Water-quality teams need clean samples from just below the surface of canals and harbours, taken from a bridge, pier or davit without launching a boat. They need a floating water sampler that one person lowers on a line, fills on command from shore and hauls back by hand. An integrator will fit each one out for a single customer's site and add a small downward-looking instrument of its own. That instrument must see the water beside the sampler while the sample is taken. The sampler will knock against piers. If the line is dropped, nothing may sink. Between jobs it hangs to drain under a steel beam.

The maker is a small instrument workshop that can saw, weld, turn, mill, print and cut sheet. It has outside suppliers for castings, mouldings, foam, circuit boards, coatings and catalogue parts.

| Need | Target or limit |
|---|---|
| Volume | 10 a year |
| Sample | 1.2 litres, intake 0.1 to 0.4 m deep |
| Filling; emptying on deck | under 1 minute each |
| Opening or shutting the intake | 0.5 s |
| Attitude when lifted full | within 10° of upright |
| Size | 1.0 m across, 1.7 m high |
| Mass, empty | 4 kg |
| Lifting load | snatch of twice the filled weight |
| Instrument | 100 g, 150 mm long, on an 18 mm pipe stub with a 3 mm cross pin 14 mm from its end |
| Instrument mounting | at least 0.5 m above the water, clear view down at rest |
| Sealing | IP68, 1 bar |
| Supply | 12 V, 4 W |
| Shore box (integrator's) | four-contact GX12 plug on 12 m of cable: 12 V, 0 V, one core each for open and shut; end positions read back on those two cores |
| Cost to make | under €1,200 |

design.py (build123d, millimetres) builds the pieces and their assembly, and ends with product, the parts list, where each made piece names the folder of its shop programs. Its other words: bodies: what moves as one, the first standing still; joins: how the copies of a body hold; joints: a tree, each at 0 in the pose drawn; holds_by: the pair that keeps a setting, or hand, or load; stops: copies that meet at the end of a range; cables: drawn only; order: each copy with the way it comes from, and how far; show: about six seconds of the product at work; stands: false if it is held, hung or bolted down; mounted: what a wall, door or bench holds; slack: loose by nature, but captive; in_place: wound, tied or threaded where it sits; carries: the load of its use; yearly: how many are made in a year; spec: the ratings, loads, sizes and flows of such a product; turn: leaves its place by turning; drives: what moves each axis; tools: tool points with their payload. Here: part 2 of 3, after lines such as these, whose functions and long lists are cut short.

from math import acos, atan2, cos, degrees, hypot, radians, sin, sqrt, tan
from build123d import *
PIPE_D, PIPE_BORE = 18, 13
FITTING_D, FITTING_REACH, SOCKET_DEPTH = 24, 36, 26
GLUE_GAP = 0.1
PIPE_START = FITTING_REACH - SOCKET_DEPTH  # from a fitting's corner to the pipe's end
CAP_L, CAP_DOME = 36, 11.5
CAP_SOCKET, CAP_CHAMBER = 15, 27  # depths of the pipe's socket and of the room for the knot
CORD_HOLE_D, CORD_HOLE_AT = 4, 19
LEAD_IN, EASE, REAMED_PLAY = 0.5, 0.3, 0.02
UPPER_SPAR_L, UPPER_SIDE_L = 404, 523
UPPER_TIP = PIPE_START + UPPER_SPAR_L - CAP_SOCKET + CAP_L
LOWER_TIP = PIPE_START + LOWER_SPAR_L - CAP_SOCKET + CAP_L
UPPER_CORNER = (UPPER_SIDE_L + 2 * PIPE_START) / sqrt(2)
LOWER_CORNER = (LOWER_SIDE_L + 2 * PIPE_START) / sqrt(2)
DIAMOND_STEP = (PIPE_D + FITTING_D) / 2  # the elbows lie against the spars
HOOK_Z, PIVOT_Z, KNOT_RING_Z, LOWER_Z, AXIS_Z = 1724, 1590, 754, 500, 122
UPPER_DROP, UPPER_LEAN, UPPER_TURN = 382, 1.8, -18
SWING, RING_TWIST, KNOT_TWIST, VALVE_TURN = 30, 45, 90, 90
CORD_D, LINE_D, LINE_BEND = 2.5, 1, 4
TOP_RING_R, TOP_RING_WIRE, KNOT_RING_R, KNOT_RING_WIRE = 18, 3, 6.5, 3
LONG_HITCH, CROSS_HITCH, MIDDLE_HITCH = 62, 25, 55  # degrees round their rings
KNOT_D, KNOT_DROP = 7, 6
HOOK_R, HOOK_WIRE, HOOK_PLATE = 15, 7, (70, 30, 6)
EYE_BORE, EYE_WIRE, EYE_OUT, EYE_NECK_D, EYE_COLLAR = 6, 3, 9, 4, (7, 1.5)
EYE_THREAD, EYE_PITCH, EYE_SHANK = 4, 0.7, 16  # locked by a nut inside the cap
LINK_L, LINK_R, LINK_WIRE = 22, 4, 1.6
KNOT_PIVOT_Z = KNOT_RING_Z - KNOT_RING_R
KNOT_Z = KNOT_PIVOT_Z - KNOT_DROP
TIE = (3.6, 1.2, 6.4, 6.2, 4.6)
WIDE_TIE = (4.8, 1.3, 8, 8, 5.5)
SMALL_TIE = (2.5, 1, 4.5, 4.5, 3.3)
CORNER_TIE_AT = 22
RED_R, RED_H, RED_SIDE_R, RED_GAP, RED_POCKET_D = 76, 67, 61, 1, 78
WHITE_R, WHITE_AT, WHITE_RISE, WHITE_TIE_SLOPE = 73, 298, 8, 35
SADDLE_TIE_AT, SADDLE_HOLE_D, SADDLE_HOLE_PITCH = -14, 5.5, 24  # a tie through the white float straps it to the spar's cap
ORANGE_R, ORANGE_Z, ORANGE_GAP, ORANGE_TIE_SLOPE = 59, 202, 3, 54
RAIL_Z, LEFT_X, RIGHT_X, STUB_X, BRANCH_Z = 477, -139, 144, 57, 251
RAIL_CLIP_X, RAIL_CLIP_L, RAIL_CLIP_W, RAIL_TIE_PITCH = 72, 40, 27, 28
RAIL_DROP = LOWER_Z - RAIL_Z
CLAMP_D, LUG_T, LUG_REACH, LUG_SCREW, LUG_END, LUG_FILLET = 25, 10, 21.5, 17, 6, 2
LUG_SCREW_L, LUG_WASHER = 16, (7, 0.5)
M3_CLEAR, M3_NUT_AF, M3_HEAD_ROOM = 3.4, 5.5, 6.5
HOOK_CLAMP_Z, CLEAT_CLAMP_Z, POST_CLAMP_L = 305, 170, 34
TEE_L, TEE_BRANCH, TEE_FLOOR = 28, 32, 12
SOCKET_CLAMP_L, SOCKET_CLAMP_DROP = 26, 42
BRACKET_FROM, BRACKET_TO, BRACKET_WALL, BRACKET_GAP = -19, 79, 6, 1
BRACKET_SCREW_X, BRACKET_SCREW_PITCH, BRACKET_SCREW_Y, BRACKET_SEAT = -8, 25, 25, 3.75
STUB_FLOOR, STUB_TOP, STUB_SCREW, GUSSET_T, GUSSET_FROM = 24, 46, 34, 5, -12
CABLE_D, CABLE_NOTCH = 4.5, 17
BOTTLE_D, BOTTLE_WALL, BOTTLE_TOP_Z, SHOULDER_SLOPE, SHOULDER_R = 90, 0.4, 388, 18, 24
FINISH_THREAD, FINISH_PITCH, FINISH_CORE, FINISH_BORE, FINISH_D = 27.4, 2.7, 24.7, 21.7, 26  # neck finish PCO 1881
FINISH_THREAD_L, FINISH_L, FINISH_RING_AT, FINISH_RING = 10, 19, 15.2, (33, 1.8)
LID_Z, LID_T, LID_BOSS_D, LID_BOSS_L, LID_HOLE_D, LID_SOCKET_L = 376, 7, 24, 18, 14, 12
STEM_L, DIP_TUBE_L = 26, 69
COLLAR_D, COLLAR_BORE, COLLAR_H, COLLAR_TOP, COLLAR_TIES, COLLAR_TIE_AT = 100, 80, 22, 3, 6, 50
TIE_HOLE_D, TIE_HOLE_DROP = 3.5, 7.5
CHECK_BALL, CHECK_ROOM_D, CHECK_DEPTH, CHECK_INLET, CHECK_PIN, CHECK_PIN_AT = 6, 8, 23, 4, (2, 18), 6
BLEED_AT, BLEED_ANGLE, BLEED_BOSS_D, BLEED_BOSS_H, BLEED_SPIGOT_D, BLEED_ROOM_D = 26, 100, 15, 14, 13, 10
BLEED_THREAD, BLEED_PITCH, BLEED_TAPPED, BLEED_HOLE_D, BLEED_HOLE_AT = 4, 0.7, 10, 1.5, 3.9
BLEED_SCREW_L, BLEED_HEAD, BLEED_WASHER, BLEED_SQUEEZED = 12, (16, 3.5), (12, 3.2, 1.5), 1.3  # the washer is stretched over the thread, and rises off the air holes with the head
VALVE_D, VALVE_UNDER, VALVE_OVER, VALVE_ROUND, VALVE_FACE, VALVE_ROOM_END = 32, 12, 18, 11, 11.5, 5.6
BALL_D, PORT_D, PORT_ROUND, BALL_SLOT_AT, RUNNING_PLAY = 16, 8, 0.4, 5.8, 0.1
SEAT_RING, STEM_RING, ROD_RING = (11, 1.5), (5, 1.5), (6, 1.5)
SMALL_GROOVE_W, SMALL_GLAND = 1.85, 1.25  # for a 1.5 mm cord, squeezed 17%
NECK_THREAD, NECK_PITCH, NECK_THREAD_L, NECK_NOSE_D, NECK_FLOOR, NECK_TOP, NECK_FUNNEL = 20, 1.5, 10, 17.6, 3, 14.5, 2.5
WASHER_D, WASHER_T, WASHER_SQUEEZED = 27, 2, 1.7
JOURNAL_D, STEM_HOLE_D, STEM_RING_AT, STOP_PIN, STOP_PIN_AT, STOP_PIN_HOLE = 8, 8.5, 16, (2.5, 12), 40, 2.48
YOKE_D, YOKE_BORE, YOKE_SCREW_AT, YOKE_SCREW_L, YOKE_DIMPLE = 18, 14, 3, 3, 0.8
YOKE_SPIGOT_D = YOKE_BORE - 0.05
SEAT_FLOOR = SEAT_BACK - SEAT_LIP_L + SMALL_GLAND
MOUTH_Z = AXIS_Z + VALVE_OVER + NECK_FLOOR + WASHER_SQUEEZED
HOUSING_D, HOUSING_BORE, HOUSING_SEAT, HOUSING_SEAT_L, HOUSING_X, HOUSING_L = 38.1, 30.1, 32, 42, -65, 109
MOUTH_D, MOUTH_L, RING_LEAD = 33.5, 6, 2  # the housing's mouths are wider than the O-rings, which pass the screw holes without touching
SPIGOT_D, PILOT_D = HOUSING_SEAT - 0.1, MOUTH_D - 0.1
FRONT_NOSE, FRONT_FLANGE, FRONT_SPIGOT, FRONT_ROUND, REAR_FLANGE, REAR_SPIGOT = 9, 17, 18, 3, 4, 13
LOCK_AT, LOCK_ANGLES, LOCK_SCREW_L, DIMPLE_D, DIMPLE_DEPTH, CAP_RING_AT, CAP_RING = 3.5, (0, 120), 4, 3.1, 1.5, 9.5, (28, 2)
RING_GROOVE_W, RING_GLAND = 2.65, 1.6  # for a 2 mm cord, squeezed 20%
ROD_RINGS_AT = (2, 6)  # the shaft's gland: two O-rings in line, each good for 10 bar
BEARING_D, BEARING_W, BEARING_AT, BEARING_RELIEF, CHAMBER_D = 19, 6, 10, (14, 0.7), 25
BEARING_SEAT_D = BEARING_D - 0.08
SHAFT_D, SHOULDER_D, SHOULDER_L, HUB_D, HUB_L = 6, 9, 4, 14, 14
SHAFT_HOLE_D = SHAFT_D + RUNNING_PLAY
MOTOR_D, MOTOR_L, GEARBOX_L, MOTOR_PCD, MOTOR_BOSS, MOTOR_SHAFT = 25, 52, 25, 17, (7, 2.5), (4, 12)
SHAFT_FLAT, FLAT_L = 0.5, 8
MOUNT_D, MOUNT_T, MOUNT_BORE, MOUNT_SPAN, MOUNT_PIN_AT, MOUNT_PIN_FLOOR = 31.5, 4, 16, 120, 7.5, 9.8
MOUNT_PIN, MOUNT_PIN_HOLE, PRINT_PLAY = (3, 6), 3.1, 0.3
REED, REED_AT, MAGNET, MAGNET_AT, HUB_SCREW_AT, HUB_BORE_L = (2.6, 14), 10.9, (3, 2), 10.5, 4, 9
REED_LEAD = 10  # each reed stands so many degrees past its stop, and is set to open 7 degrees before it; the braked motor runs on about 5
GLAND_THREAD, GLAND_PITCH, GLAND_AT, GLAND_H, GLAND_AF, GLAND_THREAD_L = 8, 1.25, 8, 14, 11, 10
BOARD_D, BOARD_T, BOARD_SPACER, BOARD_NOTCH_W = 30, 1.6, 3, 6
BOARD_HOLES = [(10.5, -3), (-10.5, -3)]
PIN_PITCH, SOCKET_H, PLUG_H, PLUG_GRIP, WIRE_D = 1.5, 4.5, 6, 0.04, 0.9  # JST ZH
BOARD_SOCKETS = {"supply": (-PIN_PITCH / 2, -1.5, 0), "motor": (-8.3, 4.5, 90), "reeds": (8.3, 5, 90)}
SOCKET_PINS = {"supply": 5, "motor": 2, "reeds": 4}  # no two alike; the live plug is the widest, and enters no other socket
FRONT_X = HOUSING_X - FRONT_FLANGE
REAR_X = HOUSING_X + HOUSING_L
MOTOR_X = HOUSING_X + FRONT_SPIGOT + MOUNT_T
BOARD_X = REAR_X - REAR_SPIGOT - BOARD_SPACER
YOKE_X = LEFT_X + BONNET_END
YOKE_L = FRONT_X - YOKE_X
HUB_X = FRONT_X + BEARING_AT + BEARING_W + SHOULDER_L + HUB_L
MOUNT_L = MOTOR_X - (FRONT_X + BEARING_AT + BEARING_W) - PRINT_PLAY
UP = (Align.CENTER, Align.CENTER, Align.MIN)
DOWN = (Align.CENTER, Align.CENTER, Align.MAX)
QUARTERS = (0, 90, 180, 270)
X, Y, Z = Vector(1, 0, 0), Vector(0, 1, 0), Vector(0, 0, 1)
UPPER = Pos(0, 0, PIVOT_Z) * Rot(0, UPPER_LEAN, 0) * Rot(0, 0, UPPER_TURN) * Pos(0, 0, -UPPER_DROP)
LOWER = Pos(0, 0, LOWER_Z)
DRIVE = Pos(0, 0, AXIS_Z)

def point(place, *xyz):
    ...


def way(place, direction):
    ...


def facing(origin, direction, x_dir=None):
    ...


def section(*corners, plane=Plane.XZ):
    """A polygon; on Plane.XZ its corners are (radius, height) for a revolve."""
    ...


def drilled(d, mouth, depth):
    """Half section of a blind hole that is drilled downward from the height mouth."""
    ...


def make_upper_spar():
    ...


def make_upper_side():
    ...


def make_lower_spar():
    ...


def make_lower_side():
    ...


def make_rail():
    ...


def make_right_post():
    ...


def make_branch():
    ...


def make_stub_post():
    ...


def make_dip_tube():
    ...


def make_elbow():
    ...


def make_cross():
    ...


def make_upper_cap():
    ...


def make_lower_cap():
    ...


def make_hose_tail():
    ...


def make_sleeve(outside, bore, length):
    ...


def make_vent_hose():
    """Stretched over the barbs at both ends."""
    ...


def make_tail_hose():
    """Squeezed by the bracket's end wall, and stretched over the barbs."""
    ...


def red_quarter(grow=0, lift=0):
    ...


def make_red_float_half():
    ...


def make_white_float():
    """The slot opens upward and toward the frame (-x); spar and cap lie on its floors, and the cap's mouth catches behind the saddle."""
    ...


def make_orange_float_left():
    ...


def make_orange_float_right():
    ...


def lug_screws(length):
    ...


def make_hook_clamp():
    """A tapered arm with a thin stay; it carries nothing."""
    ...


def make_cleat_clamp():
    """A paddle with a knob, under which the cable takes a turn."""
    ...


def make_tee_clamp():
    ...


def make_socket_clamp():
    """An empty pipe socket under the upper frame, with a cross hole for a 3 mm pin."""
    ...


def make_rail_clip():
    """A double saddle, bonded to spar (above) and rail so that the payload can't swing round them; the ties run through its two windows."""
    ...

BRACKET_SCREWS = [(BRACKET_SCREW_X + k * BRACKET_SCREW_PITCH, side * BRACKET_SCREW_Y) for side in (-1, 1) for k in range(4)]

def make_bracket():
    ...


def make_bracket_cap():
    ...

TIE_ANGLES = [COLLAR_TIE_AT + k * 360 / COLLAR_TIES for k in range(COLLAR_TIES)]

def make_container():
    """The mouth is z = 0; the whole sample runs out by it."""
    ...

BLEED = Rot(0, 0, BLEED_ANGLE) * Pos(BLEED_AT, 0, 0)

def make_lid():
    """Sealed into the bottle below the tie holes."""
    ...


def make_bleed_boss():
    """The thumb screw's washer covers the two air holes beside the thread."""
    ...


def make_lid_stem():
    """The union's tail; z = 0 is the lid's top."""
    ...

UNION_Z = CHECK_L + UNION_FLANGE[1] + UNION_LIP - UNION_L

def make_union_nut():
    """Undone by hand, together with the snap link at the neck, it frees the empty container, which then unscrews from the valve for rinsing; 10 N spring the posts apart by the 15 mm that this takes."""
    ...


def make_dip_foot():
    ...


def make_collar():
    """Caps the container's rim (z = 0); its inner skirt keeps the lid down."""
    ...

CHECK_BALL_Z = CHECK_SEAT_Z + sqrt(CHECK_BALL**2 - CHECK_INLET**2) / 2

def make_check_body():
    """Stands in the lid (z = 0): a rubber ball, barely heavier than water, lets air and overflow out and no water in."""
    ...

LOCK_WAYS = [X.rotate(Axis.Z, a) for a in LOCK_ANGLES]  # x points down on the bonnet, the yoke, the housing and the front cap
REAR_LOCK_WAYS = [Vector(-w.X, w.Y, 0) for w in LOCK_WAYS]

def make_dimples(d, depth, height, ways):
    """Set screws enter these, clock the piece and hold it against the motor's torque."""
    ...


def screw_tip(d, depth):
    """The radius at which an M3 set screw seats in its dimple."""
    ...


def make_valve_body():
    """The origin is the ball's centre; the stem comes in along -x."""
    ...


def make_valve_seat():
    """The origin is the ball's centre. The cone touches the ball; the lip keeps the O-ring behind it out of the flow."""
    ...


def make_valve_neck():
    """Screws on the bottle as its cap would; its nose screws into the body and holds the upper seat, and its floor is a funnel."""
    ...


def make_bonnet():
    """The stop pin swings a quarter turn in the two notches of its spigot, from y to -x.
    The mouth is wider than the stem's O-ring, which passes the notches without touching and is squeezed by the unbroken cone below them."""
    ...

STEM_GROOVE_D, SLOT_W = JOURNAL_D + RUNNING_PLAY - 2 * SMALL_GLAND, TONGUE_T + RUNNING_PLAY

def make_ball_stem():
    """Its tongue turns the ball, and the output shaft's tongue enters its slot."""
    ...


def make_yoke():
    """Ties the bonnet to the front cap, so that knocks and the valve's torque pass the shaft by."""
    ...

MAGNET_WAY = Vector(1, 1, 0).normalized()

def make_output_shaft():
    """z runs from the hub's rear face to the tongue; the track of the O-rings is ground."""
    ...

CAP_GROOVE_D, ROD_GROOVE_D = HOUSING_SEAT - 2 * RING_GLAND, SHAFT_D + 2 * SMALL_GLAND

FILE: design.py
def spigot_outline(shoulder, length):
    """A cap's pilot, and its spigot with the O-ring groove."""
    r, groove, a, b = SPIGOT_D / 2, CAP_GROOVE_D / 2, shoulder + CAP_RING_AT - RING_GROOVE_W / 2, shoulder + CAP_RING_AT + RING_GROOVE_W / 2
    return [(PILOT_D / 2, shoulder), (PILOT_D / 2, shoulder + MOUTH_L), (r, shoulder + MOUTH_L), (r, a), (groove, a), (groove, b), (r, b), (r, shoulder + length - LEAD_IN), (r - LEAD_IN, shoulder + length)]


FRONT_L = FRONT_FLANGE + FRONT_SPIGOT
FRONT_PIN_AT = FRONT_L + MOUNT_T - MOUNT_PIN_AT


def make_front_cap():
    """z = 0 is the face that the yoke stands on."""
    r, chamber, bearing, relief, hole, nose = HOUSING_D / 2, CHAMBER_D / 2, BEARING_SEAT_D / 2, BEARING_RELIEF[0] / 2, SHAFT_HOLE_D / 2, YOKE_SPIGOT_D / 2
    seat, floor = BEARING_AT + BEARING_W, BEARING_AT - BEARING_RELIEF[1]
    with BuildPart() as cap:
        revolve(section((hole, -FRONT_NOSE), (nose - EASE, -FRONT_NOSE), (nose, EASE - FRONT_NOSE), (nose, 0), (r, 0), (r, FRONT_FLANGE), *spigot_outline(FRONT_FLANGE, FRONT_SPIGOT),
                        (chamber + LEAD_IN, FRONT_L), (chamber, FRONT_L - LEAD_IN), (chamber, seat), (bearing + LEAD_IN, seat), (bearing, seat - LEAD_IN), (bearing, BEARING_AT),
                        (relief, BEARING_AT), (relief, floor), (hole, floor)), Axis.Z)
        fillet(cap.edges().filter_by_position(Axis.Z, 0, 0).filter_by(GeomType.CIRCLE).sort_by(SortBy.RADIUS)[-1], FRONT_ROUND)
        with Locations(*[(0, 0, z) for z in ROD_RINGS_AT]):
            Cylinder(ROD_GROOVE_D / 2, SMALL_GROOVE_W, mode=Mode.SUBTRACT)
        with Locations(facing((0, 0, FRONT_PIN_AT), X)):  # for the pins of the motor mount, which the housing keeps in
            Cylinder(MOUNT_PIN_HOLE / 2, HOUSING_D, mode=Mode.SUBTRACT)
        add(make_dimples(PILOT_D, DIMPLE_DEPTH, FRONT_FLANGE + LOCK_AT, LOCK_WAYS) + make_dimples(YOKE_SPIGOT_D, YOKE_DIMPLE, -YOKE_SCREW_AT, LOCK_WAYS), mode=Mode.SUBTRACT)
    return cap.part


REAR_L = REAR_FLANGE + REAR_SPIGOT
CABLE_HOLE_D, GLAND_TAPPED, BOARD_TAPPED, BOARD_DRILLED = 6.8, 12.5, 6.5, 8


def make_rear_cap():
    with BuildPart() as cap:
        revolve(section((0, 0), (HOUSING_D / 2, 0), (HOUSING_D / 2, REAR_FLANGE), *spigot_outline(REAR_FLANGE, REAR_SPIGOT), (0, REAR_L)), Axis.Z)
        add(make_dimples(PILOT_D, DIMPLE_DEPTH, REAR_FLANGE + LOCK_AT, REAR_LOCK_WAYS), mode=Mode.SUBTRACT)
        with Locations((0, -GLAND_AT, 0)):
            Cylinder(GLAND_THREAD / 2, GLAND_TAPPED, align=UP, mode=Mode.SUBTRACT)
            Cylinder(CABLE_HOLE_D / 2, REAR_L, align=UP, mode=Mode.SUBTRACT)
        for x, y in BOARD_HOLES:  # tapped M2, blind
            with Locations((x, y, REAR_L)):
                Cylinder(1, BOARD_TAPPED, align=DOWN, mode=Mode.SUBTRACT)
            revolve(Pos(x, y, 0) * drilled(1.6, REAR_L, BOARD_DRILLED), Axis((x, y, 0), Z), mode=Mode.SUBTRACT)
    return cap.part


def make_housing():
    r, seat, bore = HOUSING_D / 2, HOUSING_SEAT / 2, HOUSING_BORE / 2
    inside = [(bore, HOUSING_SEAT_L), (seat, HOUSING_SEAT_L), (seat, MOUTH_L + RING_LEAD), (MOUTH_D / 2, MOUTH_L), (MOUTH_D / 2, EASE), (MOUTH_D / 2 + EASE, 0)]
    with BuildPart() as housing:
        revolve(section(*inside, (r, 0), (r, HOUSING_L), *[(x, HOUSING_L - z) for x, z in reversed(inside)]), Axis.Z)
        with Locations(*[facing((0, 0, z), w) for z in (LOCK_AT, HOUSING_L - LOCK_AT) for w in LOCK_WAYS]):  # tapped M3 underneath and behind, on the wet side of the O-rings
            Cylinder(1.5, HOUSING_D, align=UP, mode=Mode.SUBTRACT)
    return housing.part


REED_ANGLES = (VALVE_TURN / 2 + REED_LEAD, -VALVE_TURN / 2 - REED_LEAD)  # shut, open


def make_motor_mount():
    """The motor lies on z = 0. Two ribs enter the front cap and back the bearing; the upper one carries the reed switches in rebates, along which they are set before gluing."""
    side = REED[0] + 2 * GLUE_GAP
    with BuildPart() as mount:
        Cylinder(MOUNT_D / 2, MOUNT_T, align=UP)
        with BuildSketch():
            Circle(CHAMBER_D / 2 - 0.1)
            Circle(MOUNT_BORE / 2, mode=Mode.SUBTRACT)
            with Locations(Rot(0, 0, 90), Rot(0, 0, -90)):
                add(section((0, 0), (MOUNT_D, MOUNT_D / tan(radians(MOUNT_SPAN / 2))), (MOUNT_D, -MOUNT_D / tan(radians(MOUNT_SPAN / 2))), plane=Plane.XY), mode=Mode.SUBTRACT)
        extrude(amount=MOUNT_L)
        Cylinder(MOTOR_BOSS[0] / 2 + 0.1, MOUNT_T, align=UP, mode=Mode.SUBTRACT)
        with Locations((0, MOTOR_PCD / 2, MOUNT_T), (0, -MOTOR_PCD / 2, MOUNT_T)):
            CounterSinkHole(M3_CLEAR / 2, 3.4, MOUNT_T, 90)
        with Locations(*[Rot(0, 0, a) * Pos(REED_AT - REED[0] / 2 + MOUNT_D / 2, 0, 0) for a in REED_ANGLES]):
            Box(MOUNT_D, side, MOUNT_L, align=UP, mode=Mode.SUBTRACT)
        with Locations(*[facing(w * MOUNT_PIN_FLOOR + Z * MOUNT_PIN_AT, w) for w in (X, -X)]):
            Cylinder((MOUNT_PIN[0] + PRINT_PLAY) / 2, MOUNT_D, align=UP, mode=Mode.SUBTRACT)
    return mount.part


def make_driver_board():
    with BuildPart() as board:
        with BuildSketch():
            Circle(BOARD_D / 2)
            with Locations((0, -GLAND_AT - BOARD_D / 2)):
                SlotCenterToCenter(BOARD_D, BOARD_NOTCH_W, rotation=90, mode=Mode.SUBTRACT)
            with Locations(*BOARD_HOLES):
                Circle(1.1, mode=Mode.SUBTRACT)
        extrude(amount=BOARD_T)
    return board.part


# ---------------------------------------------------------------- bought parts

TERMINAL_AT, TERMINAL_L = 9, 3


def make_gear_motor():
    """25 mm gear motor; z points along its shaft from the mounting face."""
    with BuildPart() as motor:
        Cylinder(MOTOR_D / 2, GEARBOX_L, align=DOWN)
        Cylinder(MOTOR_D / 2 - 0.3, MOTOR_L, align=DOWN)
        Cylinder(MOTOR_BOSS[0] / 2, MOTOR_BOSS[1], align=UP)
        with Locations((0, TERMINAL_AT, -MOTOR_L), (0, -TERMINAL_AT, -MOTOR_L)):
            Box(2, 0.6, TERMINAL_L, align=DOWN)
        Cylinder(MOTOR_SHAFT[0] / 2 + 0.02, 12, mode=Mode.SUBTRACT)
        with Locations((0, MOTOR_PCD / 2, 0), (0, -MOTOR_PCD / 2, 0)):
            Cylinder(1.5, 5, align=DOWN, mode=Mode.SUBTRACT)
    return motor.part


def make_gear_motor_shaft():
    d, length = MOTOR_SHAFT
    with BuildPart() as shaft:
        with Locations((0, 0, -6)):
            Cylinder(d / 2, length + 6, align=UP)
        with Locations((0, d - SHAFT_FLAT, length)):
            Box(d, d, FLAT_L, align=DOWN, mode=Mode.SUBTRACT)
    return shaft.part


def make_bearing_outer():
    with BuildPart() as ring:
        add(make_sleeve(BEARING_D, 10.4, BEARING_W))
        with Locations((0, 0, 0), (0, 0, BEARING_W)):
            Cylinder(7.7, 0.6, mode=Mode.SUBTRACT)
    return ring.part


def make_valve_ball():
    """Shut as drawn: the port lies along y, and the slot along x lets the ball float between its seats."""
    with BuildPart() as ball:
        with BuildSketch() as half:
            Circle(BALL_D / 2)
            split(bisect_by=Plane.YZ.offset(PORT_D / 2))
            fillet(half.vertices().filter_by_position(Axis.X, 0, PORT_D / 2 + EASE), PORT_ROUND)
        revolve(axis=Axis.Y)
        with Locations((0, 0, BALL_SLOT_AT)):
            Box(BALL_D, SLOT_W, BALL_D, align=UP, mode=Mode.SUBTRACT)
    return ball.part


def make_ring(radius, wire):
    with BuildPart() as ring:
        Torus(radius, wire / 2)
    return ring.part


def make_o_ring(bore, cord, stretch=0.4):
    return make_ring((bore + cord + stretch) / 2, cord)


def make_rod(d, length):
    with BuildPart() as rod:
        Cylinder(d / 2, length, align=UP)
    return rod.part


def make_ball(d):
    with BuildPart() as ball:
        Sphere(d / 2)
    return ball.part


def hexagon(across_flats, z=0):
    with BuildSketch(Plane.XY.offset(z)) as sketch:
        RegularPolygon(across_flats / 2, 6, major_radius=False)
    return sketch.sketch


def make_pan_screw(d, length):
    head, high = {2: (4, 1.6), 3: (5.6, 2.4)}[d]
    with BuildPart() as screw:
        Cylinder(head / 2, high, align=UP)
        fillet(screw.edges().sort_by(Axis.Z)[-1], high / 2)
        Cylinder(d / 2, length, align=DOWN)
        with Locations((0, 0, high), Pos(0, 0, high) * Rot(0, 0, 90)):
            Box(head / 2, d / 5, high / 2, align=DOWN, mode=Mode.SUBTRACT)
    return screw.part


def make_countersunk_screw(length):
    with BuildPart() as screw:
        revolve(section((0, 0), (3.36, 0), (1.5, -1.86), (1.5, -length), (0, -length)), Axis.Z)
        extrude(hexagon(2), -1.3, mode=Mode.SUBTRACT)
    return screw.part


def make_set_screw(d, length):
    with BuildPart() as screw:
        Cylinder(d / 2, length, align=DOWN)
        chamfer(screw.edges().sort_by(Axis.Z)[0], d / 8)
        extrude(hexagon(d / 2), -d / 2, mode=Mode.SUBTRACT)
    return screw.part


def make_locknut(d):
    across_flats, hexagon_h, high = {3: (M3_NUT_AF, 2.4, 4), 4: (7, 3.2, 5)}[d]
    with BuildPart() as nut:
        extrude(hexagon(across_flats), hexagon_h)
        Cylinder(across_flats / 2 - 0.2, high, align=UP)
        Cylinder(d / 2, high, align=UP, mode=Mode.SUBTRACT)
    return nut.part


def make_lug_screw():
    """The origin is under its captive washer."""
    with BuildPart() as screw:
        add(Pos(0, 0, LUG_WASHER[1]) * make_pan_screw(3, LUG_SCREW_L))
        Cylinder(LUG_WASHER[0] / 2, LUG_WASHER[1], align=UP)
    return screw.part


def make_lug_nut():
    with BuildPart() as nut:
        add(make_sleeve(LUG_WASHER[0], 3, LUG_WASHER[1]))
        add(Pos(0, 0, LUG_WASHER[1]) * make_locknut(3))
    return nut.part


def make_thumb_screw():
    d, high = BLEED_HEAD
    with BuildPart() as screw:
        Cylinder(d / 2, high, align=UP)
        chamfer(screw.edges().filter_by(GeomType.CIRCLE), 0.4)
        with PolarLocations(d / 2, 24):  # knurl
            Box(0.6, 0.6, 2 * high, rotation=(0, 0, 45), mode=Mode.SUBTRACT)
        Cylinder(BLEED_THREAD / 2, BLEED_SCREW_L, align=DOWN)
    return screw.part


def make_gland():
    with BuildPart() as gland:
        Cylinder(GLAND_THREAD / 2, GLAND_THREAD_L, align=DOWN)
        Cylinder(GLAND_AF / 2 - 0.5, GLAND_H, align=UP)
        fillet(gland.edges().sort_by(Axis.Z)[-1], 2)
        extrude(hexagon(GLAND_AF), 4)
        extrude(hexagon(GLAND_AF, 6), 5)
        Cylinder(CABLE_D / 2 + 0.1, 3 * GLAND_H, mode=Mode.SUBTRACT)
    return gland.part


def make_reed_switch():
    with BuildPart() as reed:
        Box(REED[0], REED[0], REED[1], align=UP)
    return reed.part


def make_socket(pins):
    with BuildPart() as socket:
        Box(PIN_PITCH * (pins + 1), 3.5, SOCKET_H, align=UP)
        with Locations((0, 0, 1)):
            Box(PIN_PITCH * pins + 0.5, 2.5, SOCKET_H, align=UP, mode=Mode.SUBTRACT)
    return socket.part


def make_plug(pins):
    with BuildPart() as plug:
        with Locations((0, 0, 1)):
            Box(PIN_PITCH * pins + 0.5 + PLUG_GRIP, 2.5 + PLUG_GRIP, PLUG_H - 1, align=UP)
        with Locations((0, 0, PLUG_H)):
            Box(PIN_PITCH * (pins + 1), 2.5 + PLUG_GRIP, 1, align=DOWN)
    return plug.part


SHORE_PLUG_L, SHORE_PLUG_D = 34, 15  # GX12


def make_shore_plug():
    with BuildPart() as plug:
        revolve(section((0, 0), (4.5, 0), (4.5, 8), (6.5, 11), (6.5, 22), (SHORE_PLUG_D / 2, 22), (SHORE_PLUG_D / 2, 30.5), (4.65, 30.5), (4.65, SHORE_PLUG_L), (0, SHORE_PLUG_L)), Axis.Z)
        with Locations((0, 0, SHORE_PLUG_L)), PolarLocations(2.7, 4):
            Cylinder(0.55, 8, align=DOWN, mode=Mode.SUBTRACT)
    return plug.part


def make_hook():
    """The origin is the middle of the wire where the line hangs."""
    length, width, thick = HOOK_PLATE
    with BuildPart() as hook:
        with Locations(Pos(0, 0, HOOK_R) * Rot(90, 0, 0)):
            Torus(HOOK_R, HOOK_WIRE / 2, major_angle=300, rotation=(0, 0, 90), align=None)
        with BuildSketch(Plane.XY.offset(2 * HOOK_R + 1)):
            with Locations((length / 4, 0)):
                SlotOverall(length, width)
        extrude(amount=thick)
    return hook.part


def make_line_loop():
    """The origin is the middle of the top ring's wire."""
    low = LINE_BEND - (TOP_RING_WIRE + LINE_D) / 2
    high = HOOK_Z - PIVOT_Z + (HOOK_WIRE + LINE_D) / 2 - LINE_BEND
    with BuildPart() as loop:
        with BuildLine(Plane.YZ) as path:
            Line((LINE_BEND, low), (LINE_BEND, high))
            ThreePointArc((LINE_BEND, high), (0, high + LINE_BEND), (-LINE_BEND, high))
            Line((-LINE_BEND, high), (-LINE_BEND, low))
            ThreePointArc((-LINE_BEND, low), (0, low - LINE_BEND), (LINE_BEND, low))
        with BuildSketch(Plane((0, LINE_BEND, low))):
            Circle(LINE_D / 2)
        sweep(path=path.line)
    return loop.part


def make_eye_screw():
    with BuildPart() as eye:
        Cylinder(EYE_THREAD / 2, EYE_SHANK, align=DOWN)
        Cylinder(EYE_COLLAR[0] / 2, EYE_COLLAR[1], align=UP)
        Cylinder(EYE_NECK_D / 2, EYE_OUT - (EYE_BORE + EYE_WIRE) / 2, align=UP)
        with Locations(Pos(0, 0, EYE_OUT) * Rot(90, 0, 0)):
            Torus((EYE_BORE + EYE_WIRE) / 2, EYE_WIRE / 2)
    return eye.part


def make_link():
    """An oval link along x, from the middle of its wire at one end."""
    with BuildPart() as link:
        with BuildLine() as path:
            Line((LINK_R, LINK_R), (LINK_L - LINK_R, LINK_R))
            ThreePointArc((LINK_L - LINK_R, LINK_R), (LINK_L, 0), (LINK_L - LINK_R, -LINK_R))
            Line((LINK_L - LINK_R, -LINK_R), (LINK_R, -LINK_R))
            ThreePointArc((LINK_R, -LINK_R), (0, 0), (LINK_R, LINK_R))
        with BuildSketch(Plane((LINK_R, LINK_R, 0), z_dir=X)):
            Circle(LINK_WIRE / 2)
        sweep(path=path.line)
    return link.part


# ---------------------------------------------------------------- cords


def strand(*points):
    with BuildPart() as cord:
        with BuildLine() as path:
            FilletPolyline(*points, radius=CORD_D) if len(points) > 2 else Line(*points)
        with BuildSketch(Plane(points[0], z_dir=points[1] - points[0])):
            Circle(CORD_D / 2)
        sweep(path=path.line)
    return cord.part


def wraps(start, direction, turns, d=KNOT_D):
    """A barrel knot of so many turns round a strand."""
    r, pitch = d / 2, CORD_D - 0.2
    with BuildPart() as knot:
        with BuildSketch(Plane.XZ):
            with BuildLine():
                for k in range(turns):
                    ThreePointArc((r - 0.9, k * pitch), (r, (k + 0.5) * pitch), (r - 0.9, (k + 1) * pitch))
                Polyline((r - 0.9, turns * pitch), (0, turns * pitch), (0, 0), (r - 0.9, 0))
            make_face()
        revolve(axis=Axis.Z)
    return facing(start, direction) * knot.part


def hitch(centre, wire_way, wire, toward, turns, d=KNOT_D):
    """A turn round a ring's wire with its knot, and the point in the knot where the strand starts."""
    reach, heading = (wire + CORD_D) / 2, (toward - centre).normalized()
    start = centre + heading * (reach + 0.3)
    return [facing(centre, wire_way) * make_ring(reach, CORD_D), wraps(start, heading, turns, d)], start + heading * 2


def make_top_cord(spar, hitch_at):
    """From the top ring down into the cap of the spar along this way, and out of its end to a stopper knot."""
    a = radians(hitch_at)
    centre = Vector(TOP_RING_R * sin(a), 0, UPPER_DROP - TOP_RING_R * (1 + cos(a)))
    hole, tip = spar * (UPPER_TIP - CAP_L + CORD_HOLE_AT), spar * UPPER_TIP
    bend = hole + Z * (FITTING_D / 2 + 7)
    knot, start = hitch(centre, Vector(cos(a), 0, sin(a)), TOP_RING_WIRE, bend, 6, KNOT_D + 1)
    with BuildPart() as cord:
        add(strand(start, bend, hole + Z * 4, hole + spar * 4, tip + spar * 3))
        add([*knot, wraps(hole + Z * FITTING_D / 2, Z, 2), wraps(tip, spar, 3, KNOT_D + 3)])
    return cord.part


def make_middle_cord(side):
    """From one cap of the upper frame through the knot ring and up to the next cap; the origin is the ring's middle."""
    a, frame = radians(MIDDLE_HITCH), Pos(0, 0, -KNOT_RING_Z) * UPPER
    centre, down = Vector(side * KNOT_RING_R * sin(a), 0, KNOT_RING_R * cos(a)), way(frame, -Z)
    holes = [point(frame, *(spar * (UPPER_TIP - CAP_L + CORD_HOLE_AT))) for spar in (X * side, -Y * side)]
    knot, start = hitch(centre, Vector(cos(a), 0, -side * sin(a)), KNOT_RING_WIRE, (holes[0] + holes[1]) / 2, 2, KNOT_D - 1)
    with BuildPart() as cord:
        add(knot)
        for hole, apart in zip(holes, (1, -1)):
            add(strand(start + (holes[0] - holes[1]).normalized() * apart * 1.3, hole + down * (FITTING_D / 2 + 7), hole + down * 4))
            add([wraps(hole + down * FITTING_D / 2, down, 2), wraps(hole + down * 5.6, -down, 1, KNOT_D - 0.5)])
    return cord.part


def make_knot():
    """The bight in the knot ring and the knot that gathers the four bottom cords; the origin is the ring's wire."""
    with BuildPart() as knot:
        add(facing((0, 0, 0), X) * make_ring((KNOT_RING_WIRE + CORD_D) / 2, CORD_D))
        with Locations((0, 0, -KNOT_DROP)):
            Sphere(KNOT_D / 2)
    return knot.part


EYE_CENTRE, KNOT_CENTRE = X * (LOWER_TIP + EYE_OUT), Z * (KNOT_Z - LOWER_Z)
BRIDLE_WAY = (KNOT_CENTRE - EYE_CENTRE).normalized()
LINK_START = EYE_CENTRE + BRIDLE_WAY * (EYE_BORE - LINK_WIRE) / 2


def make_bottom_cord():
    knot, start = hitch(LINK_START + BRIDLE_WAY * LINK_L, Y, LINK_WIRE, KNOT_CENTRE, 5, KNOT_D - 1)
    with BuildPart() as cord:
        add(strand(start, KNOT_CENTRE - BRIDLE_WAY * (KNOT_D / 2 - 0.3)))
        add(knot)
    return cord.part


# Safety cord: it holds drive and bottle if a clamp or a bond of the arm breaks
# Its strand to the yoke is drawn straight but tied 20 mm slack, so that the arm can spring down and free the container; the strand to the neck is tied taut
NECK_LINK_AT, NECK_TURN, YOKE_LOOP_AT, CROSS_LOOP_AT = 20, 50, 7.5, 24  # the loop on the yoke lies beside its drain
NECK_LOOP_Z = (AXIS_Z + VALVE_OVER + NECK_TOP + MOUTH_Z + FINISH_RING_AT) / 2  # between the valve's neck and the bottle's neck ring
NECK_WAY = X.rotate(Axis.Z, NECK_TURN)
NECK_LINK = Vector(LEFT_X, 0, NECK_LOOP_Z) + NECK_WAY * NECK_LINK_AT


def make_neck_loop():
    """Round the bottle's neck, under its ring, and through the snap link, which lies toward x."""
    neck, eye, far = (FINISH_D + CORD_D) / 2, (LINK_WIRE + CORD_D) / 2, X * NECK_LINK_AT
    lean = acos((neck - eye) / NECK_LINK_AT)
    left, right = Vector(cos(lean), sin(lean), 0), Vector(cos(lean), -sin(lean), 0)
    with BuildPart() as loop:
        with BuildLine() as path:
            Line(left * neck, far + left * eye)
            ThreePointArc(far + left * eye, far + X * eye, far + right * eye)
            Line(far + right * eye, right * neck)
            ThreePointArc(right * neck, X * -neck, left * neck)
        with BuildSketch(Plane(left * neck, z_dir=far + left * eye - left * neck)):
            Circle(CORD_D / 2)
        sweep(path=path.line)
    return loop.part


def make_safety_cord():
    """From the yoke up round an arm of the lower cross, and down to the snap link at the bottle's neck; the origin is the cross."""
    yoke, eye = Vector(YOKE_X + YOKE_LOOP_AT, 0, AXIS_Z - LOWER_Z), NECK_LINK + NECK_WAY * LINK_L - Z * LOWER_Z
    cross_knot, start = hitch(Y * CROSS_LOOP_AT, Y, FITTING_D, Y * CROSS_LOOP_AT - Z, 2)
    yoke_knot, yoke_end = hitch(yoke, X, YOKE_D, yoke + Z, 3)
    link_knot, link_end = hitch(eye, Z, LINK_WIRE, eye + NECK_WAY, 2, KNOT_D - 1)
    with BuildPart() as cord:
        add(cross_knot)
        add(strand(start - Y * 1.3, yoke_end + Z * 16, yoke_end))
        add(yoke_knot)
        add(strand(start + Y * 1.3, link_end + NECK_WAY * 10, link_end))
        add(link_knot)
    return cord.part


# ---------------------------------------------------------------- cable ties


def tie_head(tie, place):
    """The ratchet head, standing on z = 0 of its place with the strap along x."""
    with BuildPart() as head:
        Box(*tie[2:], align=UP)
        fillet(head.edges().filter_by(Axis.Z), tie[2] / 5)
    return place * head.part


def make_corner_tie():
    """Wound crosswise round a spar (along x, above) and both sockets of the elbow at the origin."""
    width, thick = TIE[:2]
    skew = radians(22.5)
    aside, slant = CORNER_TIE_AT * sin(skew), width / 2 * tan(skew)
    with BuildPart() as tie:
        for side in (1, -1):
            normal = Vector(-cos(skew), side * sin(skew), 0)
            across = Z.cross(normal)
            plane = Plane(normal * CORNER_TIE_AT * cos(skew), x_dir=across, z_dir=normal)
            with BuildSketch(plane):
                for grow, mode in ((thick, Mode.ADD), (0, Mode.SUBTRACT)):
                    socket, spar = [d / 2 / cos(skew) + slant / 2 + grow for d in (FITTING_D, PIPE_D)]
                    a, b = Vector(-side * aside, 0), Vector(side * aside, DIAMOND_STEP)
                    add(round_two(a, socket, b, spar), mode=mode)
            extrude(amount=width / 2, both=True)
        add(tie_head(TIE, plane.location * facing((aside, -FITTING_D / 2 / cos(skew) - slant / 2 - 0.2, 0), -Y, X)))
    return tie.part


def round_two(a, ra, b, rb):
    """The outline of a strap round two circles."""
    along = (b - a).normalized()
    lean = acos((ra - rb) / (b - a).length)
    left, right = along.rotate(Axis.Z, degrees(lean)), along.rotate(Axis.Z, -degrees(lean))
    with BuildSketch() as outline:
        with BuildLine():
            ThreePointArc(a + left * ra, a - along * ra, a + right * ra)
            Line(a + right * ra, b + right * rb)
            ThreePointArc(b + right * rb, b + along * rb, b + left * rb)
            Line(b + left * rb, a + left * ra)
        make_face()
    return outline.sketch


def make_rail_tie():
    width, thick = TIE[:2]
    with BuildPart() as tie:
        with BuildSketch(Plane.YZ):
            SlotCenterToCenter(RAIL_DROP, PIPE_D + 2 * thick, rotation=90)
            SlotCenterToCenter(RAIL_DROP, PIPE_D, rotation=90, mode=Mode.SUBTRACT)
        extrude(amount=width / 2, both=True)
        add(tie_head(TIE, Pos(0, 0, -RAIL_DROP / 2) * Rot(-135, 0, 0) * Pos(0, 0, PIPE_D / 2) * Rot(0, 0, 90)))
    return tie.part


def make_red_tie(lift):
    """Round the red float's meridian; the outer tie is lifted over the inner one at the poles."""
    width, thick = TIE[:2]
    with BuildPart() as tie:
        extrude(red_quarter(thick, lift), width / 2, both=True)
        extrude(red_quarter(0, lift), width / 2, both=True, mode=Mode.SUBTRACT)
        mirror(about=Plane.YZ)
        mirror(about=Plane.XY)
        add(tie_head(TIE, facing((RED_R, 0, 0), X, Z)))
    return tie.part


def make_orange_tie(lift):
    """Round the orange float; the outer tie is lifted over the inner one at both ends of x."""
    width, thick = TIE[:2]
    with BuildPart() as tie:
        with BuildSketch():
            Ellipse(ORANGE_R + lift + thick, ORANGE_R + thick)
            Ellipse(ORANGE_R + lift, ORANGE_R, mode=Mode.SUBTRACT)
        extrude(amount=width / 2, both=True)
        add(tie_head(TIE, Rot(0, 0, -45) * facing((ORANGE_R + lift / 2 + 0.1, 0, 0), X, Y)))
    return tie.part


def make_white_tie():
    """Two ties end to end round the float, which bridge its slot and lie on the elbow; z is the loop's axis."""
    width, thick = WIDE_TIE[:2]
    elbow = Vector(LOWER_CORNER - WHITE_AT, 0, DIAMOND_STEP - WHITE_RISE).rotate(Axis.Y, -WHITE_TIE_SLOPE)
    low = atan2(elbow.Z, -elbow.X) + acos((WHITE_R**2 + elbow.length**2 - (FITTING_D / 2) ** 2) / (2 * WHITE_R * elbow.length))
    high, middle = low + width / WHITE_R, low + width / WHITE_R / 2
    out = Vector(cos(middle), 0, sin(middle))
    with BuildPart() as tie:
        revolve(section(*[(r * cos(a), r * sin(a)) for r, a in ((WHITE_R, low), (WHITE_R + thick, low), (WHITE_R + thick, high), (WHITE_R, high))]), Axis.Z)
        add([tie_head(WIDE_TIE, Rot(0, 0, a) * facing(out * (WHITE_R + 0.1), out, Y)) for a in (-10, 10)])
    return tie.part


def make_saddle_tie():
    """Over the spar's cap, down through the white float and round its bottom, in the float's coordinates."""
    width, thick = TIE[:2]
    bottom = sqrt(WHITE_R**2 - (abs(SADDLE_TIE_AT) - width / 2) ** 2)
    with BuildPart() as tie:
        with BuildSketch(Plane.YZ.offset(SADDLE_TIE_AT)):
            for grow, mode in ((thick, Mode.ADD), (0, Mode.SUBTRACT)):
                with BuildSketch(mode=Mode.PRIVATE) as outline:
                    with Locations((0, -WHITE_RISE - WHITE_R / 2)):
                        SlotCenterToCenter(WHITE_R, FITTING_D + 2 * grow, rotation=90)
                    Circle(bottom + grow, mode=Mode.INTERSECT)
                add(outline.sketch, mode=mode)
        extrude(amount=width / 2, both=True)
        add(tie_head(TIE, facing((SADDLE_TIE_AT, 0, -bottom - 0.1), -Z, Y)))
    return tie.part


def make_collar_tie():
    """Through a hole of collar and container and over the rim, in the collar's coordinates."""
    width, thick = SMALL_TIE[:2]
    under = sqrt(TIE_HOLE_D**2 - width**2) / 2 - TIE_HOLE_DROP
    inner, outer = sqrt(COLLAR_BORE**2 - width**2) / 2, COLLAR_D / 2
    with BuildPart() as tie:
        with BuildSketch(Plane.XZ):
            with Locations(((inner + outer) / 2, (under + COLLAR_TOP) / 2)):
                RectangleRounded(outer - inner + 2 * thick, COLLAR_TOP - under + 2 * thick, thick)
                Rectangle(outer - inner, COLLAR_TOP - under, mode=Mode.SUBTRACT)
        extrude(amount=width / 2, both=True)
        add(tie_head(SMALL_TIE, facing((inner - 0.1, 0, under + 2), -X, Z)))
    return tie.part


# ---------------------------------------------------------------- places


def spar_places(frame):
    return [frame * Rot(0, 0, a) * Pos(PIPE_START, 0, 0) for a in QUARTERS]


def cap_places(frame, tip):
    return [frame * Rot(0, 0, a) * facing((tip - CAP_L, 0, 0), X, Z) for a in QUARTERS]


def elbow_places(frame, corner, step):
    """Each elbow's x socket points to the next corner, anticlockwise."""
    return [frame * Rot(0, 0, a) * Pos(corner, 0, step) * Rot(0, 0, 135) for a in QUARTERS]


def on_axis(x, toward=X):
    """A piece whose z lies on the drive's axis, with its y to the back."""
    return DRIVE * facing((x, 0, 0), toward, Y.cross(toward))


def clamp_screws(place, length):
    return [place * facing((LUG_T / 2, -LUG_SCREW, z), X, Z) for z in lug_screws(length)]


UPPER_ELBOWS = elbow_places(UPPER, UPPER_CORNER, -DIAMOND_STEP)
LOWER_ELBOWS = elbow_places(LOWER, LOWER_CORNER, DIAMOND_STEP)
UPPER_SIDES = [elbow * Pos(PIPE_START, 0, 0) for elbow in UPPER_ELBOWS]
LOWER_SIDES = [elbow * Pos(PIPE_START, 0, 0) for elbow in LOWER_ELBOWS]
SOCKET_CLAMP = UPPER_SIDES[2] * facing(((UPPER_SIDE_L + SOCKET_CLAMP_L) / 2, 0, 0), -X, Z)
HOOK_CLAMP, CLEAT_CLAMP = Pos(RIGHT_X, 0, HOOK_CLAMP_Z), Pos(STUB_X, 0, CLEAT_CLAMP_Z)
TEE_CLAMP = Pos(RIGHT_X, 0, BRANCH_Z - TEE_L / 2)
LUG_SCREWS = [*clamp_screws(SOCKET_CLAMP, SOCKET_CLAMP_L), *clamp_screws(HOOK_CLAMP, POST_CLAMP_L), *clamp_screws(TEE_CLAMP, TEE_L),
              *clamp_screws(CLEAT_CLAMP, POST_CLAMP_L), DRIVE * facing((STUB_X + LUG_SCREW, -LUG_T / 2, STUB_SCREW), -Y, Z)]
WHITE_FLOATS = [LOWER * Rot(0, 0, a) * Pos(WHITE_AT, 0, WHITE_RISE) for a in (90, 270)]
ORANGE = Pos(RIGHT_X, 0, ORANGE_Z)
RAIL_CLIPS = [Pos(x, 0, LOWER_Z - RAIL_DROP / 2) for x in (-RAIL_CLIP_X, RAIL_CLIP_X)]
VALVE, LID, RIM = Pos(LEFT_X, 0, AXIS_Z), Pos(LEFT_X, 0, LID_Z), Pos(LEFT_X, 0, BOTTLE_TOP_Z)
DIP_FOOT = LID * Pos(0, 0, LID_SOCKET_L - LID_T - LID_BOSS_L - DIP_TUBE_L)
SEATS = [VALVE * Rot(a, 0, 0) for a in (180, 0)]
EYES = [place * Pos(0, 0, CAP_L) for place in cap_places(LOWER, LOWER_TIP)]
FRONT_CAP, HOUSING, REAR_CAP = on_axis(FRONT_X), on_axis(HOUSING_X), on_axis(REAR_X + REAR_FLANGE, -X)
MOTOR, SHAFT, BOARD, STEM, YOKE = on_axis(MOTOR_X, -X), on_axis(HUB_X, -X), on_axis(BOARD_X, -X), on_axis(LEFT_X), on_axis(YOKE_X)
REEDS = [MOTOR * Rot(0, 0, a) * Pos(REED_AT, 0, MOUNT_T) for a in REED_ANGLES]  # the magnet passes their front halves; a reed is deaf at its middle
SOCKETS = {name: BOARD * Pos(x, y, BOARD_T) * Rot(0, 0, turn) for name, (x, y, turn) in BOARD_SOCKETS.items()}
LOCK_SCREWS = [HOUSING * facing(w * (screw_tip(PILOT_D, DIMPLE_DEPTH) + LOCK_SCREW_L) + Z * z, w) for z in (LOCK_AT, HOUSING_L - LOCK_AT) for w in LOCK_WAYS]

YOKE_SCREWS = [YOKE * facing(w * (screw_tip(YOKE_SPIGOT_D, YOKE_DIMPLE) + YOKE_SCREW_L) + Z * z, w) for z in (YOKE_SCREW_AT, YOKE_L - YOKE_SCREW_AT) for w in LOCK_WAYS]
MOUNT_PINS = [FRONT_CAP * facing(w * MOUNT_PIN_FLOOR + Z * FRONT_PIN_AT, w) for w in (X, -X)]
SHORE_PLUG = facing((104, -130, SHORE_PLUG_D / 2), -Y)

if __name__ == "__main__":
    elbow, cross, upper_side, upper_spar, lower_side, lower_spar = make_elbow(), make_cross(), make_upper_side(), make_upper_spar(), make_lower_side(), make_lower_spar()
    upper_cap, lower_cap, red_half, white_float = make_upper_cap(), make_lower_cap(), make_red_float_half(), make_white_float()
    long_cord, cross_cord, bottom_cord = make_top_cord(X, LONG_HITCH), make_top_cord(Y, CROSS_HITCH), make_bottom_cord()
    corner_tie, rail_tie, white_tie, saddle_tie, collar_tie = make_corner_tie(), make_rail_tie(), make_white_tie(), make_saddle_tie(), make_collar_tie()
    eye_screw, link, rail_clip, hose_tail, reed = make_eye_screw(), make_link(), make_rail_clip(), make_hose_tail(), make_reed_switch()
    clamp_screw, locknut, board_screw, motor_screw = make_pan_screw(3, 12), make_locknut(3), make_pan_screw(2, 10), make_countersunk_screw(8)
    lug_screw, lug_nut, eye_nut = make_lug_screw(), make_lug_nut(), make_locknut(EYE_THREAD)
    lock_screw, mount_pin, yoke_screw = make_set_screw(3, LOCK_SCREW_L), make_rod(*MOUNT_PIN), make_set_screw(3, YOKE_SCREW_L)
    valve_seat, seat_ring, rod_ring = make_valve_seat(), make_o_ring(*SEAT_RING, 0), make_o_ring(*ROD_RING, -0.25)
    cap_ring, spacer = make_o_ring(*CAP_RING), make_sleeve(4, 2.2, BOARD_SPACER)
    assembly = Compound(children=[
        Pos(0, 0, HOOK_Z) * Rot(0, 0, UPPER_TURN) * make_hook(),  # Hook-1
        Pos(0, 0, PIVOT_Z) * Rot(0, 0, UPPER_TURN) * make_line_loop(),  # Line loop-1
        UPPER * Pos(0, 0, UPPER_DROP - TOP_RING_R) * Rot(90, 0, 0) * make_ring(TOP_RING_R, TOP_RING_WIRE),  # Top ring-1
        *[UPPER * Rot(0, 0, a) * long_cord for a in (0, 180)],  # Top cord long
        *[UPPER * Rot(0, 0, a) * cross_cord for a in (0, 180)],  # Top cord cross
        UPPER * cross,  # Cross-1
        *[place * upper_spar for place in spar_places(UPPER)],  # Upper spar
        *[place * upper_cap for place in cap_places(UPPER, UPPER_TIP)],  # Upper cap
        *[place * elbow for place in UPPER_ELBOWS],  # Grey elbow
        *[UPPER_SIDES[k] * upper_side for k in (0, 1, 3)],  # Upper side
        UPPER_SIDES[2] * upper_side,  # Upper side grey-1
        SOCKET_CLAMP * make_socket_clamp(),  # Socket clamp-1
        *[UPPER * Rot(0, 0, a) * Pos(UPPER_CORNER, 0, -DIAMOND_STEP) * corner_tie for a in QUARTERS],  # Corner tie
        *[UPPER * Rot(a, 0, 0) * Rot(0, 0, 90) * red_half for a in (0, 180)],  # Red float half
        UPPER * Rot(0, 0, 45) * make_red_tie(0),  # Red float inner tie-1
        UPPER * Rot(0, 0, 135) * make_red_tie(TIE[1]),  # Red float outer tie-1
        Pos(0, 0, KNOT_RING_Z) * make_middle_cord(1),  # Middle cord right-1
        Pos(0, 0, KNOT_RING_Z) * make_middle_cord(-1),  # Middle cord left-1
        Pos(0, 0, KNOT_RING_Z) * Rot(90, 0, 0) * make_ring(KNOT_RING_R, KNOT_RING_WIRE),  # Knot ring-1
        Pos(0, 0, KNOT_PIVOT_Z) * make_knot(),  # Knot-1
        *[LOWER * Rot(0, 0, a) * bottom_cord for a in QUARTERS],  # Bottom cord
        *[LOWER * Rot(0, 0, a) * facing(LINK_START, BRIDLE_WAY.cross(Y), BRIDLE_WAY) * link for a in QUARTERS],  # Link
        facing(NECK_LINK, NECK_WAY.cross(Z), NECK_WAY) * link,  # Link-5
        Pos(LEFT_X, 0, NECK_LOOP_Z) * Rot(0, 0, NECK_TURN) * make_neck_loop(),  # Neck loop-1
        LOWER * make_safety_cord(),  # Safety cord-1
        *[place * eye_screw for place in EYES],  # Eye screw
        *[place * Pos(0, 0, CAP_CHAMBER - CAP_L) * Rot(180, 0, 0) * eye_nut for place in EYES],  # Eye nut
        LOWER * cross,  # Cross-2
        *[place * lower_spar for place in spar_places(LOWER)],  # Lower spar
        *[place * lower_cap for place in cap_places(LOWER, LOWER_TIP)],  # Lower cap
        *[place * elbow for place in LOWER_ELBOWS],  # Black elbow
        *[place * lower_side for place in LOWER_SIDES],  # Lower side
        *[LOWER * Rot(0, 0, a) * Pos(LOWER_CORNER, 0, DIAMOND_STEP) * Rot(180, 0, 0) * corner_tie for a in QUARTERS],  # Corner tie
        *[place * white_float for place in WHITE_FLOATS],  # White float
        *[place * Rot(0, WHITE_TIE_SLOPE, 0) * white_tie for place in WHITE_FLOATS],  # White float tie
        *[place * saddle_tie for place in WHITE_FLOATS],  # Saddle tie
        *[place * rail_clip for place in RAIL_CLIPS],  # Rail clip
        *[place * Pos(side * RAIL_TIE_PITCH / 2, 0, 0) * rail_tie for place in RAIL_CLIPS for side in (-1, 1)],  # Rail tie
        Pos(LEFT_X + PIPE_START, 0, RAIL_Z) * make_rail(),  # Rail-1
        facing((LEFT_X, 0, RAIL_Z), Y, X) * elbow,  # Black elbow-5
        facing((RIGHT_X, 0, RAIL_Z), -Y, -X) * elbow,  # Black elbow-6
        facing((RIGHT_X, 0, AXIS_Z), Y, -X) * elbow,  # Black elbow-7
        facing((RIGHT_X, 0, AXIS_Z + PIPE_START), -Y, Z) * make_right_post(),  # Right post-1
        HOOK_CLAMP * make_hook_clamp(),  # Hook clamp-1
        TEE_CLAMP * make_tee_clamp(),  # Tee clamp-1
        Pos(STUB_X + PIPE_START, 0, BRANCH_Z) * make_branch(),  # Branch-1
        facing((STUB_X, 0, BRANCH_Z), Y, X) * elbow,  # Grey elbow-5
        facing((STUB_X, 0, AXIS_Z + STUB_FLOOR), -Y, Z) * make_stub_post(),  # Stub post-1
        CLEAT_CLAMP * make_cleat_clamp(),  # Cleat clamp-1
        ORANGE * facing((0, 0, 0), -X, Z) * make_orange_float_left(),  # Orange float left-1
        ORANGE * facing((0, 0, 0), X, Z) * make_orange_float_right(),  # Orange float right-1
        ORANGE * Rot(-ORANGE_TIE_SLOPE, 0, 0) * Rot(0, 0, 180) * make_orange_tie(0),  # Orange float inner tie-1
        ORANGE * Rot(ORANGE_TIE_SLOPE, 0, 0) * make_orange_tie(TIE[1]),  # Orange float outer tie-1
        DRIVE * make_bracket(),  # Bracket-1
        DRIVE * make_bracket_cap(),  # Bracket cap-1
        *[place * lug_screw for place in LUG_SCREWS],  # Lug screw
        *[place * Pos(0, 0, -LUG_T) * Rot(180, 0, 0) * lug_nut for place in LUG_SCREWS],  # Lug nut
        *[DRIVE * Pos(x, y, BRACKET_SEAT) * clamp_screw for x, y in BRACKET_SCREWS],  # Clamp screw
        *[DRIVE * Pos(x, y, -BRACKET_SEAT) * Rot(180, 0, 0) * locknut for x, y in BRACKET_SCREWS],  # Locknut
        on_axis(RIGHT_X - FITTING_REACH, -X) * hose_tail,  # Brown hose tail-1
        on_axis(BRACKET_TO - BRACKET_WALL) * make_tail_hose(),  # Tail hose-1
        facing((LEFT_X, 0, RAIL_Z - FITTING_REACH), -Z) * hose_tail,  # Hose tail-1
        LID * Pos(0, 0, STEM_L) * make_vent_hose(),  # Vent hose-1
        LID * make_lid_stem(),  # Lid stem-1
        LID * Pos(0, 0, UNION_Z) * make_union_nut(),  # Union nut-1
        LID * make_check_body(),  # Check valve body-1
        LID * Pos(0, 0, CHECK_BALL_Z) * make_ball(CHECK_BALL),  # Check ball-1
        LID * facing((-CHECK_PIN[1] / 2, 0, CHECK_PIN_AT), X) * make_rod(*CHECK_PIN),  # Check pin-1
        LID * make_lid(),  # Lid-1
        LID * BLEED * make_bleed_boss(),  # Bleed boss-1
        LID * BLEED * Pos(0, 0, BLEED_BOSS_H + (BLEED_SQUEEZED - BLEED_WASHER[2]) / 2) * make_sleeve(*BLEED_WASHER),  # Bleed washer-1
        LID * BLEED * Pos(0, 0, BLEED_BOSS_H + BLEED_SQUEEZED) * make_thumb_screw(),  # Bleed screw-1
        DIP_FOOT * Rot(0, -90, 0) * make_dip_tube(),  # Dip tube-1
        DIP_FOOT * make_dip_foot(),  # Dip tube foot-1
        RIM * make_collar(),  # Collar-1
        *[RIM * Rot(0, 0, a) * collar_tie for a in TIE_ANGLES],  # Collar tie
        Pos(LEFT_X, 0, MOUTH_Z) * make_container(),  # Container-1
        Pos(LEFT_X, 0, MOUTH_Z - (WASHER_T + WASHER_SQUEEZED) / 2) * make_sleeve(WASHER_D, FINISH_BORE, WASHER_T),  # Neck washer-1
        VALVE * Pos(0, 0, VALVE_OVER) * make_valve_neck(),  # Valve neck-1
        *[place * valve_seat for place in SEATS],  # Valve seat
        *[place * Pos(0, 0, SEAT_FLOOR - SMALL_GLAND / 2) * seat_ring for place in SEATS],  # Seat O-ring
        VALVE * make_valve_body(),  # Valve body-1
        STEM * make_valve_ball(),  # Valve ball-1
        STEM * make_ball_stem(),  # Ball stem-1
        STEM * Pos(0, 0, STEM_RING_AT) * make_o_ring(*STEM_RING, 0.35),  # Stem O-ring-1
        STEM * facing((0, -STOP_PIN[1] / 2, STOP_PIN_AT), Y) * make_rod(*STOP_PIN),  # Stop pin-1
        STEM * make_bonnet(),  # Bonnet-1
        YOKE * make_yoke(),  # Yoke-1
        *[place * yoke_screw for place in YOKE_SCREWS],  # Yoke screw
        SHAFT * make_output_shaft(),  # Output shaft-1
        SHAFT * facing((0, MOTOR_SHAFT[0] / 2 - SHAFT_FLAT + 5, HUB_SCREW_AT), Y) * make_set_screw(3, 5),  # Hub screw-1
        SHAFT * facing(MAGNET_WAY * (HUB_D / 2 - MAGNET[1]) + Z * MAGNET_AT, MAGNET_WAY) * make_rod(*MAGNET),  # Magnet-1
        FRONT_CAP * make_front_cap(),  # Front cap-1
        *[FRONT_CAP * Pos(0, 0, z) * rod_ring for z in ROD_RINGS_AT],  # Shaft O-ring
        FRONT_CAP * Pos(0, 0, BEARING_AT) * make_bearing_outer(),  # Bearing outer ring-1
        FRONT_CAP * Pos(0, 0, BEARING_AT) * make_sleeve(10.2, SHAFT_D, BEARING_W),  # Bearing inner ring-1
        *[HOUSING * Pos(0, 0, z) * cap_ring for z in (CAP_RING_AT, HOUSING_L - CAP_RING_AT)],  # Cap O-ring
        MOTOR * make_motor_mount(),  # Motor mount-1
        *[place * mount_pin for place in MOUNT_PINS],  # Mount pin
        MOTOR * make_gear_motor(),  # Gear motor-1
        MOTOR * make_gear_motor_shaft(),  # Gear motor shaft-1
        *[MOTOR * Pos(0, side * MOTOR_PCD / 2, MOUNT_T - 0.04) * motor_screw for side in (-1, 1)],  # Motor screw
        *[place * reed for place in REEDS],  # Reed switch
        HOUSING * make_housing(),  # Housing-1
        *[place * lock_screw for place in LOCK_SCREWS],  # Housing screw
        REAR_CAP * make_rear_cap(),  # Rear cap-1
        REAR_CAP * facing((0, -GLAND_AT, 0), -Z, X) * make_gland(),  # Cable gland-1
        *[BOARD * Pos(x, y, -BOARD_SPACER) * spacer for x, y in BOARD_HOLES],  # Board spacer
        BOARD * make_driver_board(),  # Driver board-1
        *[BOARD * Pos(x, y, BOARD_T) * board_screw for x, y in BOARD_HOLES],  # Board screw
        SOCKETS["supply"] * make_socket(SOCKET_PINS["supply"]),  # Five-way socket-1
        SOCKETS["supply"] * make_plug(SOCKET_PINS["supply"]),  # Five-way plug-1
        SOCKETS["reeds"] * make_socket(SOCKET_PINS["reeds"]),  # Four-way socket-1
        SOCKETS["reeds"] * make_plug(SOCKET_PINS["reeds"]),  # Four-way plug-1
        SOCKETS["motor"] * make_socket(SOCKET_PINS["motor"]),  # Motor socket-1
        SOCKETS["motor"] * make_plug(SOCKET_PINS["motor"]),  # Motor plug-1
        SHORE_PLUG * make_shore_plug(),  # Shore plug-1
    ])

# ---------------------------------------------------------------- product


def copies(name, *numbers):
    return [f"{name}-{n}" for n in numbers]


def made(folder, material, finish, *threads):
    return {"folder": folder, "material": material, "finish": finish, **({"threads": list(threads)} if threads else {})}


def bought(name, material, finish, grams, **more):
    return {"bought": name, "material": material, "finish": finish, "grams": grams, **more}


def thread(male, d, pitch, start, end):
    return {"male": male, "d": d, "pitch": pitch, "from": list(start), "to": list(end)}


def cord(length):
    return bought(f"braided polyester cord 2.5 mm, 1.2 kN, {length} m, hot-cut and knotted", "cord", "#d9ccb4 cloth", round(4 * length, 1))


def tie(size, finish="#e6e0d4 plastic", grams=1):
    return bought(f"cable tie {size}, nylon", "pa66", finish, grams, flexible=True)


def put(names, direction=Z, travel=40):
    return {"put": [names] if isinstance(names, str) else list(names), "from": list(direction), "travel": travel}


def tied(*names):
    return [{"put": [name], "in_place": "tied"} for name in names]


def group(name, *steps):
    return {"group": name, "steps": list(steps)}


def bolts(*numbers):
    """Screw and locknut of a clamp's lugs."""
    return [put(f"{name}-{n}", way(LUG_SCREWS[n - 1], Z * side), 15) for n in numbers for name, side in (("Lug screw", 1), ("Lug nut", -1))]


def yoke_screws(*numbers):
    return [put(f"Yoke screw-{n}", way(YOKE_SCREWS[n - 1], Z), 10) for n in numbers]


def cross_steps(frame, cross, spar, cap):
    return [put(cross), *[put(f"{name}-{k + 1}", way(place, X)) for name in (spar, cap) for k, place in enumerate(spar_places(frame))]]


def eye_cap(k):
    out = way(EYES[k - 1], Z)
    return group(f"eye cap-{k}", put(f"Lower cap-{k}"), put(f"Eye screw-{k}", out, 20), put(f"Eye nut-{k}", -out))


def diamond_steps(name, places, elbows, sides, *on_third_side):
    """Two U shapes, pushed together."""
    along = [way(place, X) for place in places]
    return [group(f"{name} end", put(sides[2]), *on_third_side, put(elbows[2], -along[2]), put(elbows[3], along[2])),
            group(name, put(sides[0]), put(elbows[0], -along[0]), put(elbows[1], along[0]), put(sides[1], along[1]), put(sides[3], along[1]), put(f"@{name} end", along[1]))]


def frame_joins(cross, spar, cap, elbows, sides, ties):
    return [join for k in range(4) for join in (
        [f"{spar}-{k + 1}", cross, "glue"], [f"{cap}-{k + 1}", f"{spar}-{k + 1}", "glue"], [sides[k], elbows[k], "glue"], [sides[k - 1], elbows[k], "glue"],
        [ties[k], f"{spar}-{k + 1}", "tie"], [ties[k], elbows[k], "tie"])]
